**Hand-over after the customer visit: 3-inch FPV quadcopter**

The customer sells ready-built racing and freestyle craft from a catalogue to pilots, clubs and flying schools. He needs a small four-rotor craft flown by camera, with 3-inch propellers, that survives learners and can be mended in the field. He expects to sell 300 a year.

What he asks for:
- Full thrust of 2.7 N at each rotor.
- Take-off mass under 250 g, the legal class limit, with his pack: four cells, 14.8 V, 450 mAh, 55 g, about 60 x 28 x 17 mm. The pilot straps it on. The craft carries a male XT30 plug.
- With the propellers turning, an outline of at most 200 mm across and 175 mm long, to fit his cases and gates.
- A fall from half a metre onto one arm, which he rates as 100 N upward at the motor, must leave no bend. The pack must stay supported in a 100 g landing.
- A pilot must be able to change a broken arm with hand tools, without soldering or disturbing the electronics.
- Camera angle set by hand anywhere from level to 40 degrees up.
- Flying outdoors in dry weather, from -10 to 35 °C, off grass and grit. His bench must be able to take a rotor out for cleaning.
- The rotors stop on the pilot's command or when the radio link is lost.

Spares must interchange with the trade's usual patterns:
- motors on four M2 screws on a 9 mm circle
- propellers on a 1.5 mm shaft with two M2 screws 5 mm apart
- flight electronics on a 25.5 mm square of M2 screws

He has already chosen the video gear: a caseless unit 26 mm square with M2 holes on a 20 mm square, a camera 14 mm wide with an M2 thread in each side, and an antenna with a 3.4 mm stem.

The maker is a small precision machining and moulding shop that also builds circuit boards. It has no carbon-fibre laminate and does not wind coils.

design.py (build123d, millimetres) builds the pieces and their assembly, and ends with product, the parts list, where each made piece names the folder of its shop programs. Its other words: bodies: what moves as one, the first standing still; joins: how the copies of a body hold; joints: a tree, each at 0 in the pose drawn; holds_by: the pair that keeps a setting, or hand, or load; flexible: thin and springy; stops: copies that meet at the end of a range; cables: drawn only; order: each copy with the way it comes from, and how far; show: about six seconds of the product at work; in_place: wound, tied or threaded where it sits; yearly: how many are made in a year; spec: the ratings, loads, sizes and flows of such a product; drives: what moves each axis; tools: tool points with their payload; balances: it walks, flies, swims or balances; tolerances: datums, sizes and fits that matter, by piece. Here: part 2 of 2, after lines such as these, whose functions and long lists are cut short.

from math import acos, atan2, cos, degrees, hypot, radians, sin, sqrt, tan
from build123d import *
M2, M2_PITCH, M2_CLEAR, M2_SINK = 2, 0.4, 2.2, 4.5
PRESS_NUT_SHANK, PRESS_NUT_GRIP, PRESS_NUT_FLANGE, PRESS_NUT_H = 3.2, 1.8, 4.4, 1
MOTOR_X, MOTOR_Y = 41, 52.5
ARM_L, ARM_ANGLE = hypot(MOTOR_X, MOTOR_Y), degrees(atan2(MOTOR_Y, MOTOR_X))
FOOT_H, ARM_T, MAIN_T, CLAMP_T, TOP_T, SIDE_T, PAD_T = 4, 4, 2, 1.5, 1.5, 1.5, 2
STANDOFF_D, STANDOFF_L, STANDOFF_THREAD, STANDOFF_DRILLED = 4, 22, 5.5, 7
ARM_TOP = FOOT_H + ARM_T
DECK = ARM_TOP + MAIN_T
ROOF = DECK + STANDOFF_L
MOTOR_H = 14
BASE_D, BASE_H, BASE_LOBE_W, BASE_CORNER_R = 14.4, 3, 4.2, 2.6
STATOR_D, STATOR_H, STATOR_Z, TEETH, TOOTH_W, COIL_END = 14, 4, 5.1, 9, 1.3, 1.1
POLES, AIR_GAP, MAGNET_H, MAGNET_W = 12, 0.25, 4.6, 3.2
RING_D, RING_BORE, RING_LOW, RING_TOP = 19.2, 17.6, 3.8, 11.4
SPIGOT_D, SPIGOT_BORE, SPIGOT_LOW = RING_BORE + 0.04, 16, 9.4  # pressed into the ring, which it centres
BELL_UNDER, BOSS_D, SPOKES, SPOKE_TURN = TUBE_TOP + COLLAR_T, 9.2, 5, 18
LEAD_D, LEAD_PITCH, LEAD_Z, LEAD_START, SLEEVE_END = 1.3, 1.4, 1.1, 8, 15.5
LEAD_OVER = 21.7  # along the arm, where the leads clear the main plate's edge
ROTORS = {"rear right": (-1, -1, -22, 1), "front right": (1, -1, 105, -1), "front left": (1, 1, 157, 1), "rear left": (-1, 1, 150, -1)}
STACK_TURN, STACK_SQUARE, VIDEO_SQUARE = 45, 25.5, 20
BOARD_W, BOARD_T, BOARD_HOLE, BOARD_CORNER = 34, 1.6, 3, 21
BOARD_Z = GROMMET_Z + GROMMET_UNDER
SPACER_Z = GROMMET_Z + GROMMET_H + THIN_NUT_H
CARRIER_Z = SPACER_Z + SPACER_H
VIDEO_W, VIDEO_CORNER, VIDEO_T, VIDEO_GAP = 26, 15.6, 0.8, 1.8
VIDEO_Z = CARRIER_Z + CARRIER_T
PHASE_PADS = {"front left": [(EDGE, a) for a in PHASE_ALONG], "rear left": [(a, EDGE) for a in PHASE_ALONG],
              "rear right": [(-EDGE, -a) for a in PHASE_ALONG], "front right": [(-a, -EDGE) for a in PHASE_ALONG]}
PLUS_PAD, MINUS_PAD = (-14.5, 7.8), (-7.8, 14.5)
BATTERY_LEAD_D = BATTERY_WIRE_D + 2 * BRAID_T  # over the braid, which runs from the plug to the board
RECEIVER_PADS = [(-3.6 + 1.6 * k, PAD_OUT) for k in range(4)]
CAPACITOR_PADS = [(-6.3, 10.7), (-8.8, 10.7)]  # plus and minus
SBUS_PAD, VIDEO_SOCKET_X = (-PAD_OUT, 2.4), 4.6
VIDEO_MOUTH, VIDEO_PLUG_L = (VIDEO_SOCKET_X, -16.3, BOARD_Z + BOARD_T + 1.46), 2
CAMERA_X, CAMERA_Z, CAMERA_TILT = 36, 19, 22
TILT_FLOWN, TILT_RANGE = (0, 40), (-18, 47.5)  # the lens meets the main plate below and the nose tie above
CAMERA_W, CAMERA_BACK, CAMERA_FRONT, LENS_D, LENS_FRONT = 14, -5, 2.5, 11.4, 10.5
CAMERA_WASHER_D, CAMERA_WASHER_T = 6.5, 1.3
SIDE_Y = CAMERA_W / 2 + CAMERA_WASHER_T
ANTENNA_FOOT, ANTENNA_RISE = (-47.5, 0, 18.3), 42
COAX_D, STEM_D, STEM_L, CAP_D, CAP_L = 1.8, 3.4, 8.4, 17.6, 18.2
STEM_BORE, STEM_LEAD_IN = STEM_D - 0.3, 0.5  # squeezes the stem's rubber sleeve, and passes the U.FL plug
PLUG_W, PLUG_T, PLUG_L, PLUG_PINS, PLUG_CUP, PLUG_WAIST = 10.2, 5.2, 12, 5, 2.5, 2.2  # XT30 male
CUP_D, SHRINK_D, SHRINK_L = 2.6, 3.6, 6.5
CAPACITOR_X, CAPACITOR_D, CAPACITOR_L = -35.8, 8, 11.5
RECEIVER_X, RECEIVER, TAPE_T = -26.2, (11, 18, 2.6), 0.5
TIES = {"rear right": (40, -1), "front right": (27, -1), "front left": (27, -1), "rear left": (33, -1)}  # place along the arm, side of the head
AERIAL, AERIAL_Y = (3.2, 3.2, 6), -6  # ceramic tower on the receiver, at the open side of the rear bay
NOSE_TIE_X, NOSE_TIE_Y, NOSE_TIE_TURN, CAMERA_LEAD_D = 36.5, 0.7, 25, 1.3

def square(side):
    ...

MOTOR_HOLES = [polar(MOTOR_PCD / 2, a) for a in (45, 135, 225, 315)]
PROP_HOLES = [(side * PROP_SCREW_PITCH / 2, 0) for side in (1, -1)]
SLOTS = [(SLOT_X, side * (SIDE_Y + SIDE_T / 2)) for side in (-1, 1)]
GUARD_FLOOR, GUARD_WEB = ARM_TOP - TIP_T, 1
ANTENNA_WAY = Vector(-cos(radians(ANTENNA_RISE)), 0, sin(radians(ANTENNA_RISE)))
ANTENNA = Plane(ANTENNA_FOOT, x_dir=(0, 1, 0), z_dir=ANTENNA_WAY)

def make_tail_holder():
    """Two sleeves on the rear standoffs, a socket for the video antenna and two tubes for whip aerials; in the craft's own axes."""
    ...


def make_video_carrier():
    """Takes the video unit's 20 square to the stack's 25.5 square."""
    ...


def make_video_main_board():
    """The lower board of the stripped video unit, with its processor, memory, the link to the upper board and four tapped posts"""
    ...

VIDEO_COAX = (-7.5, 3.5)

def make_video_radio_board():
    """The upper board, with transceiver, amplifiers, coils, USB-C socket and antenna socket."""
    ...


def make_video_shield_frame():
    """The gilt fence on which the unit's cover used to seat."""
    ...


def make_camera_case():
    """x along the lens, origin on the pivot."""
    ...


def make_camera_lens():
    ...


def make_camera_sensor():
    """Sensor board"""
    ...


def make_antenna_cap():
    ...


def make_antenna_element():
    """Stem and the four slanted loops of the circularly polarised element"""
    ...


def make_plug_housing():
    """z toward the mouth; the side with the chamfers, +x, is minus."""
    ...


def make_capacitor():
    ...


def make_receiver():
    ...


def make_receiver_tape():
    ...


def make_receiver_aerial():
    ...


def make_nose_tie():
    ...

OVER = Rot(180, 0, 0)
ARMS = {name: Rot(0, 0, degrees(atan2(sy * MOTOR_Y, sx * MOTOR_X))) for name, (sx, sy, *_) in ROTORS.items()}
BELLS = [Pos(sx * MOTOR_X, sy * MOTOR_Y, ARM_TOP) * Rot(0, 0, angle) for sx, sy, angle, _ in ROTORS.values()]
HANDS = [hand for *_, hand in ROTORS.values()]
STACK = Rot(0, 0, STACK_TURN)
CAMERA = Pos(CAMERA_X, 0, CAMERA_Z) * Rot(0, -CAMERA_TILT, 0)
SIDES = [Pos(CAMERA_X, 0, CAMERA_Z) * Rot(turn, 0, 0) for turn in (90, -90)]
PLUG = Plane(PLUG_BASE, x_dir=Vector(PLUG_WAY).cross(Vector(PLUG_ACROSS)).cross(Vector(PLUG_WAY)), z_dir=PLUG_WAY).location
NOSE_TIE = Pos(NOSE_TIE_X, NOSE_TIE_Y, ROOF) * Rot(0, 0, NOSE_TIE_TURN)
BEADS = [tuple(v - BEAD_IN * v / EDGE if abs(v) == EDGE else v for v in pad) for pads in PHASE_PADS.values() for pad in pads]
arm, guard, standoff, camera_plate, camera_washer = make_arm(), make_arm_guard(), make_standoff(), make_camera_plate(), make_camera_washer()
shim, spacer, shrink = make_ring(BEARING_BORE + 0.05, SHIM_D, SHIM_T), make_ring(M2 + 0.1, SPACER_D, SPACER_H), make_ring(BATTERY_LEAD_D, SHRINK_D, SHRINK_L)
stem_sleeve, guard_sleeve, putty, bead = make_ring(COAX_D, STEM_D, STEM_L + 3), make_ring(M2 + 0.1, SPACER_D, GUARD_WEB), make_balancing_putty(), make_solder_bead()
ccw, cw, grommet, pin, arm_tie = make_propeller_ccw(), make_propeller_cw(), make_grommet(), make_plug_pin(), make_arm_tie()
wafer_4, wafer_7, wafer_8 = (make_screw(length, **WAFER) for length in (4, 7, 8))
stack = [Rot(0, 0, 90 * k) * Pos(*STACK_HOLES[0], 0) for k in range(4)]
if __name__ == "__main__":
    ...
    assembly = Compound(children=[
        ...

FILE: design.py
        *[post * Pos(0, 0, SPACER_Z) * spacer for post in stack],  # Stack spacer
        STACK * Pos(0, 0, CARRIER_Z) * make_video_carrier(),  # Video carrier-1
        STACK * Pos(0, 0, VIDEO_Z) * make_video_main_board(),  # Video main board-1
        STACK * Pos(0, 0, VIDEO_Z + VIDEO_T + VIDEO_GAP) * make_video_radio_board(),  # Video radio board-1
        STACK * Pos(0, 0, VIDEO_Z + 2 * VIDEO_T + VIDEO_GAP) * make_video_shield_frame(),  # Video shield frame-1
        *[STACK * Pos(x, y, CARRIER_Z) * OVER * wafer_4 for x, y in square(VIDEO_SQUARE)],  # Video screw
        *[Pos(0, y + SIDE_T / 2, DECK + STANDOFF_L / 2) * Rot(90, 0, 0) * camera_plate for _, y in SLOTS],  # Camera plate
        CAMERA * make_camera_case(),  # Camera case-1
        CAMERA * make_camera_lens(),  # Camera lens-1
        CAMERA * make_camera_sensor(),  # Camera sensor-1
        *[side * Pos(0, 0, out) * camera_washer for out in (CAMERA_W / 2, SIDE_Y + SIDE_T) for side in SIDES],  # Camera washer
        *[side * Pos(0, 0, SIDE_Y + SIDE_T + CAMERA_WASHER_T) * wafer_7 for side in SIDES],  # Camera screw
        Pos(0, 0, 0) * make_tail_holder(),  # Tail holder-1
        ANTENNA.location * make_antenna_cap(),  # Antenna cap-1
        ANTENNA.location * make_antenna_element(),  # Antenna element-1
        ANTENNA.location * stem_sleeve,  # Antenna sleeve-1
        PLUG * make_plug_housing(),  # Plug housing-1
        *[PLUG * Pos(side * PLUG_PINS / 2, 0, 0) * pin for side in (-1, 1)],  # Plug pin
        *[PLUG * Pos(side * PLUG_PINS / 2, 0, -SHRINK_L) * shrink for side in (-1, 1)],  # Plug sleeve
        Pos(CAPACITOR_X, -CAPACITOR_L / 2, DECK + CAPACITOR_D / 2) * Rot(-90, 0, 0) * make_capacitor(),  # Capacitor-1
        Pos(RECEIVER_X, 0, DECK) * make_receiver_tape(),  # Receiver tape-1
        Pos(RECEIVER_X, 0, DECK + TAPE_T) * make_receiver(),  # Receiver-1
        Pos(RECEIVER_X, AERIAL_Y, DECK + TAPE_T + RECEIVER[2]) * make_receiver_aerial(),  # Receiver aerial-1
        NOSE_TIE * Rot(0, 0, -90) * make_nose_tie(),  # Nose tie-1
    ])


# ---- Cables
def at(place, x, y, z):
    return [round(v, 2) for v in (place * Pos(x, y, z)).position]


def way(place, x, y, z):
    return [round(v, 3) for v in ((place * Pos(x, y, z)).position - place.position).normalized()]


INSULATION = {"black": "#161616", "red": "#c4261c", "white": "#e6e6e0", "grey": "#77797c", "blue": "#3c55b4", "yellow": "#e0bc20"}


def cable(d, colour, *stations, body="frame"):
    """Stations are (point, direction); the first lies on `body`, the others on the frame."""
    return {"d": d, "finish": f"{INSULATION[colour]} plastic", "through": [[body if k == 0 else "frame", list(p), list(w)] for k, (p, w) in enumerate(stations)]}


def motor_leads(name):
    """Three leads side by side along the arm, under the tie, over the main plate and up into their notches."""
    arm, (sx, sy, *_), tie, leads = ARMS[name], ROTORS[name], TIES[name][0], []
    inward, lying = way(arm, -1, 0, 0), ARM_TOP + LEAD_D / 2 + 0.15
    for k, pad in enumerate(PHASE_PADS[name]):
        y, end = sx * sy * (1 - k) * LEAD_PITCH, (arm.inverse() * STACK * Pos(*pad, BOARD_Z)).position
        aside = end.Y - y
        stations = [(at(arm, ARM_L - LEAD_START, y, ARM_TOP + LEAD_Z), inward), (at(arm, ARM_L - SLEEVE_END - 1, y, ARM_TOP + LEAD_Z), inward), (at(arm, tie + 3, y, lying), inward),
                    (at(arm, min(tie, 28) + 0.5, y, lying), inward), (at(arm, LEAD_OVER, y + 0.5 * aside, DECK + 0.8), way(arm, -1, aside / 5, 0.7)),
                    (at(arm, *end), (0, 0, 1)), (at(arm, end.X, end.Y, BOARD_TOP), (0, 0, 1))]
        leads.append(cable(LEAD_D, "black", *stations))
    return leads


def video_lead(colour, x):
    """From the plug, round a half circle and back to the video unit above it."""
    y, z = VIDEO_MOUTH[1] - VIDEO_PLUG_L, VIDEO_MOUTH[2]
    bend, back = (VIDEO_PORT - z) / 2, way(STACK, 0, 1, 0)
    return cable(0.8, colour, (at(STACK, x, y, z), way(STACK, 0, -1, 0)), (at(STACK, x, y - bend, z + bend), (0, 0, 1)), (at(STACK, x, y, VIDEO_PORT), back), (at(STACK, x - 1.5, 0.1 - VIDEO_W / 2, VIDEO_PORT), back))


BOARD_TOP, VIDEO_PORT = BOARD_Z + BOARD_T, VIDEO_Z + VIDEO_T + VIDEO_GAP / 2
PIN_WAY = way(PLUG, 0, 0, -1)

# Battery rail, 14.8 V (16.8 V full): 4-cell pack > XT30 plug > two 16 AWG leads in braided sleeves > battery pads > two shunts > the board's two planes, on which the capacitor hangs.
#   Hover takes 3 A; full thrust, 4 x 2.7 N at 38,000 rpm and 8 A a motor, takes 24 A from the pack. Leads, shunts and bridges bear all four motors at their peak, 60 A.
#   Each rotor: three-phase bridge of 20 A on the flight board > three 26 AWG leads > stator. No brake or encoder: the bridge reads back-EMF and brakes electrically.
#   Video unit, 0.4 A: battery rail, ground and a serial pair from the board's video socket, and the blue control line. Camera and antenna hang on its two coaxial cables.
# 8 V rail, 0.1 A, from a regulator on the battery rail: the four gate drivers.
# 5 V rail, 0.5 A, from the board's step-down converter or from USB, each through a diode: receiver, 0.1 A, on four wires with its serial pair; it carries its own aerial.
# 3.3 V rail, 0.2 A, from the board's regulator: processor, gyro and the four speed controllers.
# USB: both data lines pass an ESD array behind the socket.
# Stop: the disarm command or a lost radio link shuts all four bridges; the XT30 plug isolates.
CABLES = [
    *[lead for name in ROTORS for lead in motor_leads(name)],
    cable(BATTERY_LEAD_D, "red", (at(PLUG, -PLUG_PINS / 2, 0, -PLUG_CUP), PIN_WAY), (at(PLUG, -PLUG_PINS / 2, 0, -SHRINK_L), PIN_WAY), ((-35, 0, 25.6), (1, -0.05, -0.3)), ((-24, -4.6, 22), (1, -0.35, -0.3)),
          (at(STACK, *PLUS_PAD, BOARD_TOP), (0.5, 0, -0.85))),
    cable(BATTERY_LEAD_D, "black", (at(PLUG, PLUG_PINS / 2, 0, -PLUG_CUP), PIN_WAY), (at(PLUG, PLUG_PINS / 2, 0, -SHRINK_L), PIN_WAY), ((-38, 3.6, 24), (1, 0.1, -0.2)), ((-25, 4.6, 22), (1, 0.05, -0.25)),
          (at(STACK, *MINUS_PAD, BOARD_TOP), (0.5, 0, -0.85))),
    cable(0.9, "red", ((CAPACITOR_X - 1.75, CAPACITOR_L / 2, DECK + 4), (0, 1, 0)), ((-32.5, 10.6, 15.2), (1, 0.1, 0.2)), ((-16.2, 8.4, 20), (1, -0.6, 0)), (at(STACK, *CAPACITOR_PADS[0], BOARD_TOP), (0.3, -0.5, -1))),
    cable(0.9, "black", ((CAPACITOR_X + 1.75, CAPACITOR_L / 2, DECK + 4), (0, 1, 0)), ((-30.6, 8.8, 15), (1, 0, 0.2)), ((-20, 3.8, 16.8), (1, -0.4, 0.15)), ((-16.3, 2.5, 17.6), (1, -0.45, 0.1)),
          (at(STACK, *CAPACITOR_PADS[1], BOARD_TOP), (0.4, -0.2, -1))),
    *[video_lead(colour, VIDEO_SOCKET_X - 1.5 + k) for k, colour in enumerate(("white", "black", "red", "grey"))],
    cable(0.9, "blue", (at(STACK, *SBUS_PAD, BOARD_TOP), way(STACK, -0.8, 0, 1)), (at(STACK, -17.1, 0.1, VIDEO_PORT - 4.1), (0, 0, 1)), (at(STACK, 0.1 - VIDEO_W / 2, 0, VIDEO_PORT), way(STACK, 1, 0, 0))),
    *[cable(0.7, colour, ((RECEIVER_X + 3 - 1.2 * k, RECEIVER[1] / 2, DECK + TAPE_T + 1.3), (0, 1, 0)), (at(STACK, x - 1.5, y + 6.5, BOARD_Z + 0.5), way(STACK, 0.5, -0.7, 0.7)),
            (at(STACK, x, y + 2, BOARD_TOP + 0.6), way(STACK, 0, -1, 0)), (at(STACK, x, y, BOARD_TOP + 0.35), way(STACK, 0, -1, 0)))
      for k, (colour, (x, y)) in enumerate(zip(("black", "red", "white", "yellow"), RECEIVER_PADS))],
    cable(1.1, "black", (ANTENNA_FOOT, [-v for v in ANTENNA_WAY]), ((-43.6, 0, 17.1), (1, 0, 0.1)), ((-34, 0, 20.4), (1, 0, 0.1)), ((-23, 1.8, 25.5), (1, 0.5, 0.9)), ((-17, 3.4, 28.6), (1, -0.1, 0)),
          (at(STACK, VIDEO_COAX[0] - 0.5, VIDEO_COAX[1] + 1.1, VIDEO_Z + 2 * VIDEO_T + VIDEO_GAP + 1.5), way(STACK, 0.4, -1, 0))),
    # The camera's cable has slack for the whole tilt; the nose tie holds its spare length under the top plate.
    cable(CAMERA_LEAD_D, "grey", (at(CAMERA, CAMERA_BACK, -3, 1), way(CAMERA, -1, 0, 0)), ((24.6, -4.6, 22.5), (0, -0.2, 1)), ((33, -4.9, 30.8), (1, 0, 0.2)),
          (at(NOSE_TIE, 0, 0, -CAMERA_LEAD_D / 2), way(NOSE_TIE, 0, 1, 0)), ((29.5, 1.6, 31.2), (-0.65, -0.76, 0)), ((24, -2.2, 31.1), (-1, 0.2, 0)), ((19.5, 3.5, 30.8), (-0.45, 0.9, -0.1)),
          ((15, 10.8, 27.6), (-0.8, 0.3, -0.5)), (at(STACK, VIDEO_W / 2 - 0.2, -0.5, VIDEO_PORT), way(STACK, -1, 0.3, 0)), body="camera"),
]


# ---- The product
def some(piece, *numbers):
    return [f"{piece}-{n}" for n in numbers]


def share(piece, each, motor):
    """The copies of a piece that belong to one motor, counted from 1."""
    return some(piece, *range(each * (motor - 1) + 1, each * motor + 1))


def every(piece, count):
    return share(piece, count, 1)


def thread(male, start, end):
    return {"male": male, "d": M2, "pitch": M2_PITCH, "from": list(start), "to": list(end)}


def wafer_screw(length):
    """Locked by a patch: liquid thread lock would not let a propeller be changed or the camera be set again."""
    return {"bought": f"wafer-head hex socket screw M2x{length} with nylon locking patch", "material": "bolt steel 23MnB4", "finish": "blackened steel", "threads": [thread(True, (0, 0, 0), (0, 0, -length))]}


def stack_screw(length):
    return {"bought": f"fully threaded hex socket cap screw M2x{length}", "material": "stainless steel 304", "finish": "stainless steel", "threads": [thread(True, (0, 0, 0), (0, 0, -length))]}


def put(copies, toward=(0, 0, 1), travel=40):
    return {"put": copies, "from": list(toward), "travel": travel}


def propeller_of(motor):
    return f"Propeller {'CCW' if HANDS[motor - 1] > 0 else 'CW'}-{(motor + 1) // 2}"


def bearing(n):
    return [f"Bearing outer ring-{n}", f"Bearing inner ring-{n}"]


BELOW, FOUR = (0, 0, -1), (1, 2, 3, 4)


def motor_steps(m):
    """The finished bell is spun on the balancing machine, and takes its putty until less than 0.01 g mm is left (G6.3)."""
    return [{"group": f"bell {m}", "steps": [{"put": [f"Bell top-{m}"]}, put([f"Motor shaft-{m}"], BELOW), put([f"Flux ring-{m}"], BELOW), put(share("Magnet", POLES, m), BELOW),
                                             put([f"Balancing putty-{m}"], BELOW)]},
            {"group": f"motor {m}", "steps": [{"put": [f"Motor base-{m}"]}, put(bearing(2 * m - 1), BELOW), put(bearing(2 * m)), put([f"Stator core-{m}", f"Stator winding-{m}", f"Lead sleeve-{m}"]),
                                              put([f"@bell {m}"]), put([f"Shim-{m}"], BELOW), put([f"E-clip-{m}"], way(BELLS[m - 1], -1, 0, 0), 15)]},
            put([f"@motor {m}"]), put(share("Motor screw", 2, m), BELOW),
            {"group": f"guard {m}", "steps": [{"put": [f"Arm guard-{m}"]}, put(share("Guard sleeve", 2, m))]}, put([f"@guard {m}"], BELOW), put(share("Guard screw", 2, m), BELOW)]


PLATE = {"material": "aluminium 7075-T6", "finish": "#303134 anodised aluminium"}
LAMINATE = {"material": "phenolic laminate", "finish": "#303134 plastic"}
PRINTED = {"material": "PA12", "finish": "black plastic"}
SMOKE = {"material": "PA6", "finish": "#77776f clear"}
STATOR = "wound stator 1404 9N12P 4600 KV, 16.8 V 15 A, with leads"
VIDEO = "digital HD video unit without case, 7.4-26.4 V 6 W, 20 x 20 M2"
FPV_CAMERA = "digital FPV camera 14 x 14, 1 W"
CHERRY = "5.8 GHz LHCP antenna with U.FL lead"
XT30 = "XT30U male plug with 16 AWG ETFE leads in braided polyester sleeves, 15 A, 30 A peak"
ELRS = "2.4 GHz ELRS receiver 11 x 18 with ceramic tower antenna, 5 V 0.5 W, sleeved"
MR52 = "ball bearing MR52ZZ 2 x 5 x 2.5"

product = {
    "name": "3-inch FPV quadcopter",
    "yearly": 300,
    "pieces": {
        "Main plate": {"folder": "main_plate", **PLATE},
        "Arm": {"folder": "arm", **PLATE},
        "Clamp plate": {"folder": "clamp_plate", **PLATE},
        "Top plate": {"folder": "top_plate", **PLATE},
        "Camera plate": {"folder": "camera_plate", **LAMINATE},
        "Battery pad": {"folder": "battery_pad", "material": "rubber EPDM", "finish": "#262626 rubber"},
        "Standoff": {"folder": "standoff", "material": "aluminium 6061-T6", "finish": "#19191b anodised aluminium",
                     "threads": [thread(False, (0, 0, 0), (0, 0, STANDOFF_THREAD)), thread(False, (0, 0, STANDOFF_L), (0, 0, STANDOFF_L - STANDOFF_THREAD))]},
        "Camera washer": {"folder": "camera_washer", "material": "aluminium 6061-T6", "finish": "#8c1c22 anodised aluminium"},
        "Arm guard": {"folder": "arm_guard", "material": "TPU", "finish": "black plastic"},
        "Tail holder": {"folder": "tail_holder", **PRINTED},
        "Video carrier": {"folder": "video_carrier", **PRINTED},
        "Motor base": {"folder": "motor_base", "material": "aluminium 6061-T6", "finish": "#19191b anodised aluminium", "threads": [thread(False, (x, y, 0), (x, y, BASE_H)) for x, y in MOTOR_HOLES]},
        "Bell top": {"folder": "bell_top", "material": "aluminium 6061-T6", "finish": "#1a9db5 anodised aluminium", "threads": [thread(False, (x, y, MOTOR_H), (x, y, BELL_UNDER)) for x, y in PROP_HOLES]},
        "Flux ring": {"folder": "flux_ring", "material": "free-cutting steel 11SMnPb30", "finish": "black paint"},
        "Motor shaft": {"folder": "motor_shaft", "material": "stainless steel 420", "finish": "stainless steel"},
        "Propeller CCW": {"folder": "propeller_ccw", **SMOKE},
        "Propeller CW": {"folder": "propeller_cw", **SMOKE},
        "Flight board": {"folder": "flight_board", "material": "FR4", "finish": "black plastic"},
        "Stator core": {"bought": STATOR, "material": "electrical steel M270-35A", "finish": "#3f6b4a paint", "grams": 1.8},
        "Stator winding": {"bought": STATOR, "material": "copper", "finish": "copper", "grams": 1.6},
        "Lead sleeve": {"bought": STATOR, "material": "rubber", "finish": "black rubber", "grams": 0.05},
        "Magnet": {"bought": "arc magnet N52SH 3.2 x 4.6 x 1.5", "material": "neodymium", "finish": "nickel", "grams": 0.17},
        "Bearing outer ring": {"bought": MR52, "material": "bearing steel 100Cr6", "finish": "steel", "grams": 0.13},
        "Bearing inner ring": {"bought": MR52, "material": "bearing steel 100Cr6", "finish": "steel", "grams": 0.07},
        "Balancing putty": {"bought": "two-part epoxy balancing putty", "material": "epoxy", "finish": "#3c6fc4 plastic", "grams": 0.005},
        "Shim": {"bought": "brass shim washer 2 x 3 x 0.3", "material": "brass C260", "finish": "brass"},  # picked from 0.15 to 0.45, in steps of 0.05, to leave the rotor 0.05 to 0.1 of end float
        "E-clip": {"bought": "DIN6799 1.5"},
        "Press nut": {"bought": "knurled press nut M2 for 2 mm plate", "material": "steel", "finish": "zinc steel", "threads": [thread(False, (0, 0, -PRESS_NUT_GRIP), (0, 0, PRESS_NUT_H))]},
        "Arm screw": {"bought": "ISO10642 M2x8", "finish": "blackened steel"},
        "Motor screw": {"bought": "ISO4762 M2x6", "finish": "blackened steel"},
        "Guard screw": {"bought": "ISO4762 M2x6", "finish": "blackened steel"},
        "Guard sleeve": {"bought": "spacer tube 2.1 x 3 x 1", "material": "stainless steel 304", "finish": "stainless steel"},
        "Standoff screw": {"bought": "ISO4762 M2x6", "finish": "stainless steel"},
        "Stack screw": stack_screw(25),
        "Short stack screw": stack_screw(20),
        "Stack nut": {"bought": "ISO4032 M2", "finish": "stainless steel"},
        "Thin nut": {"bought": "ISO4035 M2", "finish": "brass"},
        "Stack spacer": {"bought": "spacer tube 2.1 x 3 x 2", "material": "stainless steel 304", "finish": "stainless steel"},
        "Propeller screw": wafer_screw(8),
        "Camera screw": wafer_screw(7),
        "Video screw": wafer_screw(4),
        "Grommet": {"bought": "silicone grommet M2, 4.5 x 6.6", "material": "silicone", "finish": "#d8432a rubber"},
        "Video main board": {"bought": VIDEO, "material": "FR4", "finish": "#16181c plastic", "grams": 4,
                             "threads": [thread(False, (x, y, 0), (x, y, VIDEO_T + VIDEO_GAP)) for x, y in square(VIDEO_SQUARE)]},
        "Video radio board": {"bought": VIDEO, "material": "FR4", "finish": "#1c2733 plastic", "grams": 4},
        "Video shield frame": {"bought": VIDEO, "material": "brass C260", "finish": "gold", "grams": 0.4},
        "Solder bead": {"bought": "solder Sn96.5Ag3Cu0.5", "material": "tin", "finish": "tin", "grams": 0.015},
        "Video plug": {"bought": "JST SH plug SHR-04V-S-B", "material": "PA6", "finish": "white plastic", "grams": 0.05},
        "Camera case": {"bought": FPV_CAMERA, "material": "aluminium 6061-T6", "finish": "black paint", "grams": 1.8,
                        "threads": [thread(False, (0, side * CAMERA_W / 2, 0), (0, side * 3.5, 0)) for side in (1, -1)]},
        "Camera lens": {"bought": FPV_CAMERA, "material": "PC", "finish": "#101014 plastic", "grams": 1.6},
        "Camera sensor": {"bought": FPV_CAMERA, "material": "FR4", "finish": "green plastic", "grams": 0.6},
        "Antenna cap": {"bought": CHERRY, "material": "PC", "finish": "#7d1018 plastic", "grams": 1.2},
        "Antenna element": {"bought": CHERRY, "material": "copper", "finish": "copper", "grams": 0.7},
        "Antenna sleeve": {"bought": CHERRY, "material": "rubber", "finish": "black rubber", "grams": 0.1},
        "Plug housing": {"bought": XT30, "material": "PA6", "finish": "#f2c010 plastic", "grams": 0.4},
        "Plug pin": {"bought": XT30, "material": "brass C360", "finish": "gold", "grams": 0.3},
        "Plug sleeve": {"bought": XT30, "material": "rubber", "finish": "black rubber", "grams": 0.03},
        "Capacitor": {"bought": "electrolytic capacitor 220 uF 35 V, 8 x 11.5", "material": "aluminium", "finish": "#2a2418 plastic", "grams": 1},
        "Receiver": {"bought": ELRS, "material": "FR4", "finish": "black plastic", "grams": 0.8},
        "Receiver tape": {"bought": "double-sided foam tape 9 x 16 x 0.5", "material": "foam", "finish": "black rubber"},
        "Receiver aerial": {"bought": ELRS, "material": "ceramic", "finish": "black plastic", "grams": 0.2},
        "Arm tie": {"bought": "cable tie 2.2 x 75", "material": "PA6", "finish": "black plastic", "flexible": True},
        "Nose tie": {"bought": "cable tie 2.2 x 100", "material": "PA6", "finish": "black plastic"},  # drawn tight, it is the lens's upper stop
    },
    "bodies": {
        "frame": ["Main plate-1"],
        **{f"{name} rotor": [*(f"{piece}-{m}" for piece in ("Bell top", "Flux ring", "Motor shaft", "Balancing putty", "Shim", "E-clip")), propeller_of(m), *share("Magnet", POLES, m),
                             *(copy for piece in ("Bearing inner ring", "Propeller screw") for copy in share(piece, 2, m))] for m, name in enumerate(ROTORS, 1)},
        "camera": ["Camera case-1", "Camera lens-1", "Camera sensor-1", *every("Camera screw", 2)],
    },

    "joins": [
        *[[nut, "Main plate-1", "press"] for nut in every("Press nut", 8)],
        *[[race, f"Motor base-{m}", "press"] for m in FOUR for race in share("Bearing outer ring", 2, m)],
        *[[f"Stator core-{m}", f"Motor base-{m}", "glue"] for m in FOUR],
        *[[f"Motor shaft-{m}", f"Bell top-{m}", "press"] for m in FOUR],
        *[[f"Flux ring-{m}", f"Bell top-{m}", "press"] for m in FOUR],
        *[[f"Balancing putty-{m}", f"Flux ring-{m}", "glue"] for m in FOUR],
        *[[bead, "Flight board-1", "solder"] for bead in every("Solder bead", len(BEADS))],
        *[[magnet, f"Flux ring-{m}", "glue"] for m in FOUR for magnet in share("Magnet", POLES, m)],
        *[[f"Arm tie-{m}", f"Arm-{m}", "tie"] for m in FOUR],  # round the motor leads too
        *[["Tail holder-1", post, "press"] for post in some("Standoff", 5, 6)],
        ["Antenna sleeve-1", "Tail holder-1", "press"],
        ["Battery pad-1", "Top plate-1", "glue"],  # its self-adhesive back
        ["Receiver tape-1", "Main plate-1", "glue"],
        ["Receiver-1", "Receiver tape-1", "glue"],
        ["Capacitor-1", "Main plate-1", "glue"],  # bedded in a bead of silicone
        ["Nose tie-1", "Top plate-1", "tie"],  # round the camera's cable too
    ],
    "joints": [
        *[{"name": f"{name} rotor", "type": "hinge", "on": "frame", "moves": f"{name} rotor", "at": [sx * MOTOR_X, sy * MOTOR_Y, ARM_TOP + STATOR_Z], "axis": [0, 0, 1]} for name, (sx, sy, *_) in ROTORS.items()],
        {"name": "camera tilt", "type": "hinge", "on": "frame", "moves": "camera", "at": [CAMERA_X, 0, CAMERA_Z], "axis": [0, -1, 0],
         "range": [limit - CAMERA_TILT for limit in TILT_RANGE], "holds_by": ["Camera washer-1", "Camera case-1"]},
    ],
    "stops": [{"joint": "camera tilt", "at": TILT_RANGE[1] - CAMERA_TILT, "between": ["Camera lens-1", "Nose tie-1"]}],
    # The press fit alone holds the flux ring on the bell, so both seats are finish-turned to a close band. The socket alone holds the antenna, and is gauged.
    "tolerances": {"Flux ring": {"features": [{"at": [RING_BORE / 2, 0, (SPIGOT_LOW + RING_TOP) / 2], "size": "JS7"}]},
                   "Bell top": {"features": [{"at": [SPIGOT_D / 2, 0, (SPIGOT_LOW + RING_TOP) / 2], "size": "js7"}]},
                   "Tail holder": {"features": [{"at": at(ANTENNA.location, STEM_BORE / 2, 0, STEM_L / 2), "size": [-0.1, 0.2]}]}},
    # 2.08 mN m an ampere: 10 A rated, 15 A peak. The propeller takes the rated torque at 43,000 rpm, and 11 A at the top speed of 45,000.
    "drives": [{"joint": f"{name} rotor", "by": [f"Stator core-{m}", f"Flux ring-{m}"], "rated": 0.021, "peak": 0.031, "speed": 270000} for m, name in enumerate(ROTORS, 1)],
    # The load is the pack that the craft is sold with, 450 mAh and 55 g, which the pilot straps to the pad.
    "tools": [{"on": "Battery pad-1", "at": [0, 0, ROOF + TOP_T + PAD_T], "payload_kg": 0.055}],
    "balances": True,  # it flies
    "cables": CABLES,
    "order": [
        {"put": ["Main plate-1"]}, put(every("Press nut", 8)),
        put(["Short stack screw-1", *every("Stack screw", 3)], BELOW), put(every("Stack nut", 4)),
        *[put([f"Arm-{m}"], BELOW) for m in FOUR], put(["Clamp plate-1"], BELOW), put(every("Arm screw", 8), BELOW),
        put(every("Standoff", 6)), put(every("Standoff screw", 6), BELOW),
        put(["Tail holder-1"]), put(["Antenna element-1", "Antenna sleeve-1", "Antenna cap-1"], way(ANTENNA.location, 0, 0, 1)),
        *[step for m in FOUR for step in motor_steps(m)],
        put(["Receiver tape-1"]), put(["Receiver-1", "Receiver aerial-1"]), put(["Capacitor-1"]),
        {"group": "flight board", "steps": [{"put": ["Flight board-1"]}, put(every("Grommet", 4))]}, put(["@flight board"]),
        put(every("Solder bead", len(BEADS))),  # all leads are soldered now, from above and outside
        put(["Plug housing-1", *every("Plug pin", 2), *every("Plug sleeve", 2)]), {"put": every("Arm tie", 4), "in_place": "tied"},
        put(every("Thin nut", 4)), put(every("Stack spacer", 4)),
        {"group": "video", "steps": [{"put": ["Video carrier-1"]}, put(["Video main board-1", "Video radio board-1", "Video shield frame-1"]), put(every("Video screw", 4), BELOW)]},
        put(["@video"]), put(share("Stack nut", 4, 2)), put(["Video plug-1"], way(STACK, 0, -1, 0), 3),
        {"group": "camera", "steps": [{"put": ["Camera case-1", "Camera lens-1", "Camera sensor-1"]},
                                      *[put([copy], (0, side, 0), 15) for n, side in ((1, -1), (2, 1)) for copy in (f"Camera washer-{n}", f"Camera plate-{n}", f"Camera washer-{n + 2}", f"Camera screw-{n}")]]},
        put(["@camera"]),
        put(["Top plate-1"]), put(share("Standoff screw", 6, 2)), {"put": ["Nose tie-1"], "in_place": "tied"}, put(["Battery pad-1"]),
        put([propeller_of(m) for m in FOUR]), put(every("Propeller screw", 8)),
    ],
    "show": [
        {"move": {"camera tilt": TILT_FLOWN[0] - CAMERA_TILT}, "seconds": 0.7},
        {"move": {"camera tilt": TILT_FLOWN[1] - CAMERA_TILT}, "seconds": 1},
        {"move": {f"{name} rotor": 360 * hand for name, (*_, hand) in ROTORS.items()}, "seconds": 1.3},
        {"move": {f"{name} rotor": 2880 * hand for name, (*_, hand) in ROTORS.items()}, "seconds": 3, "steady": True},
    ],
    # The antenna is passive, and stays near the air's temperature.
    # Loads: full thrust; the pack in a landing of 100 g; one arm, on which the craft falls from half a metre.
    "spec": {"grams": 128, "volts": 14.8, "hot": {"Antenna cap-1": 40}, "mates": [["Motor base-1", "PCD 9"], ["Flight board-1", "holes 25.5"]],
             "loads": [{"on": "Propeller CCW-1", "newtons": 2.7, "way": [0, 0, 1], "at": [-MOTOR_X, -MOTOR_Y, ARM_TOP + MOTOR_H]},
                       {"on": "Top plate-1", "newtons": 55, "way": [0, 0, -1], "at": [-8, 0, ROOF + TOP_T]},
                       {"on": "Arm-2", "newtons": 100, "way": [0, 0, 1], "at": [MOTOR_X, -MOTOR_Y, GUARD_FLOOR]}]},
}
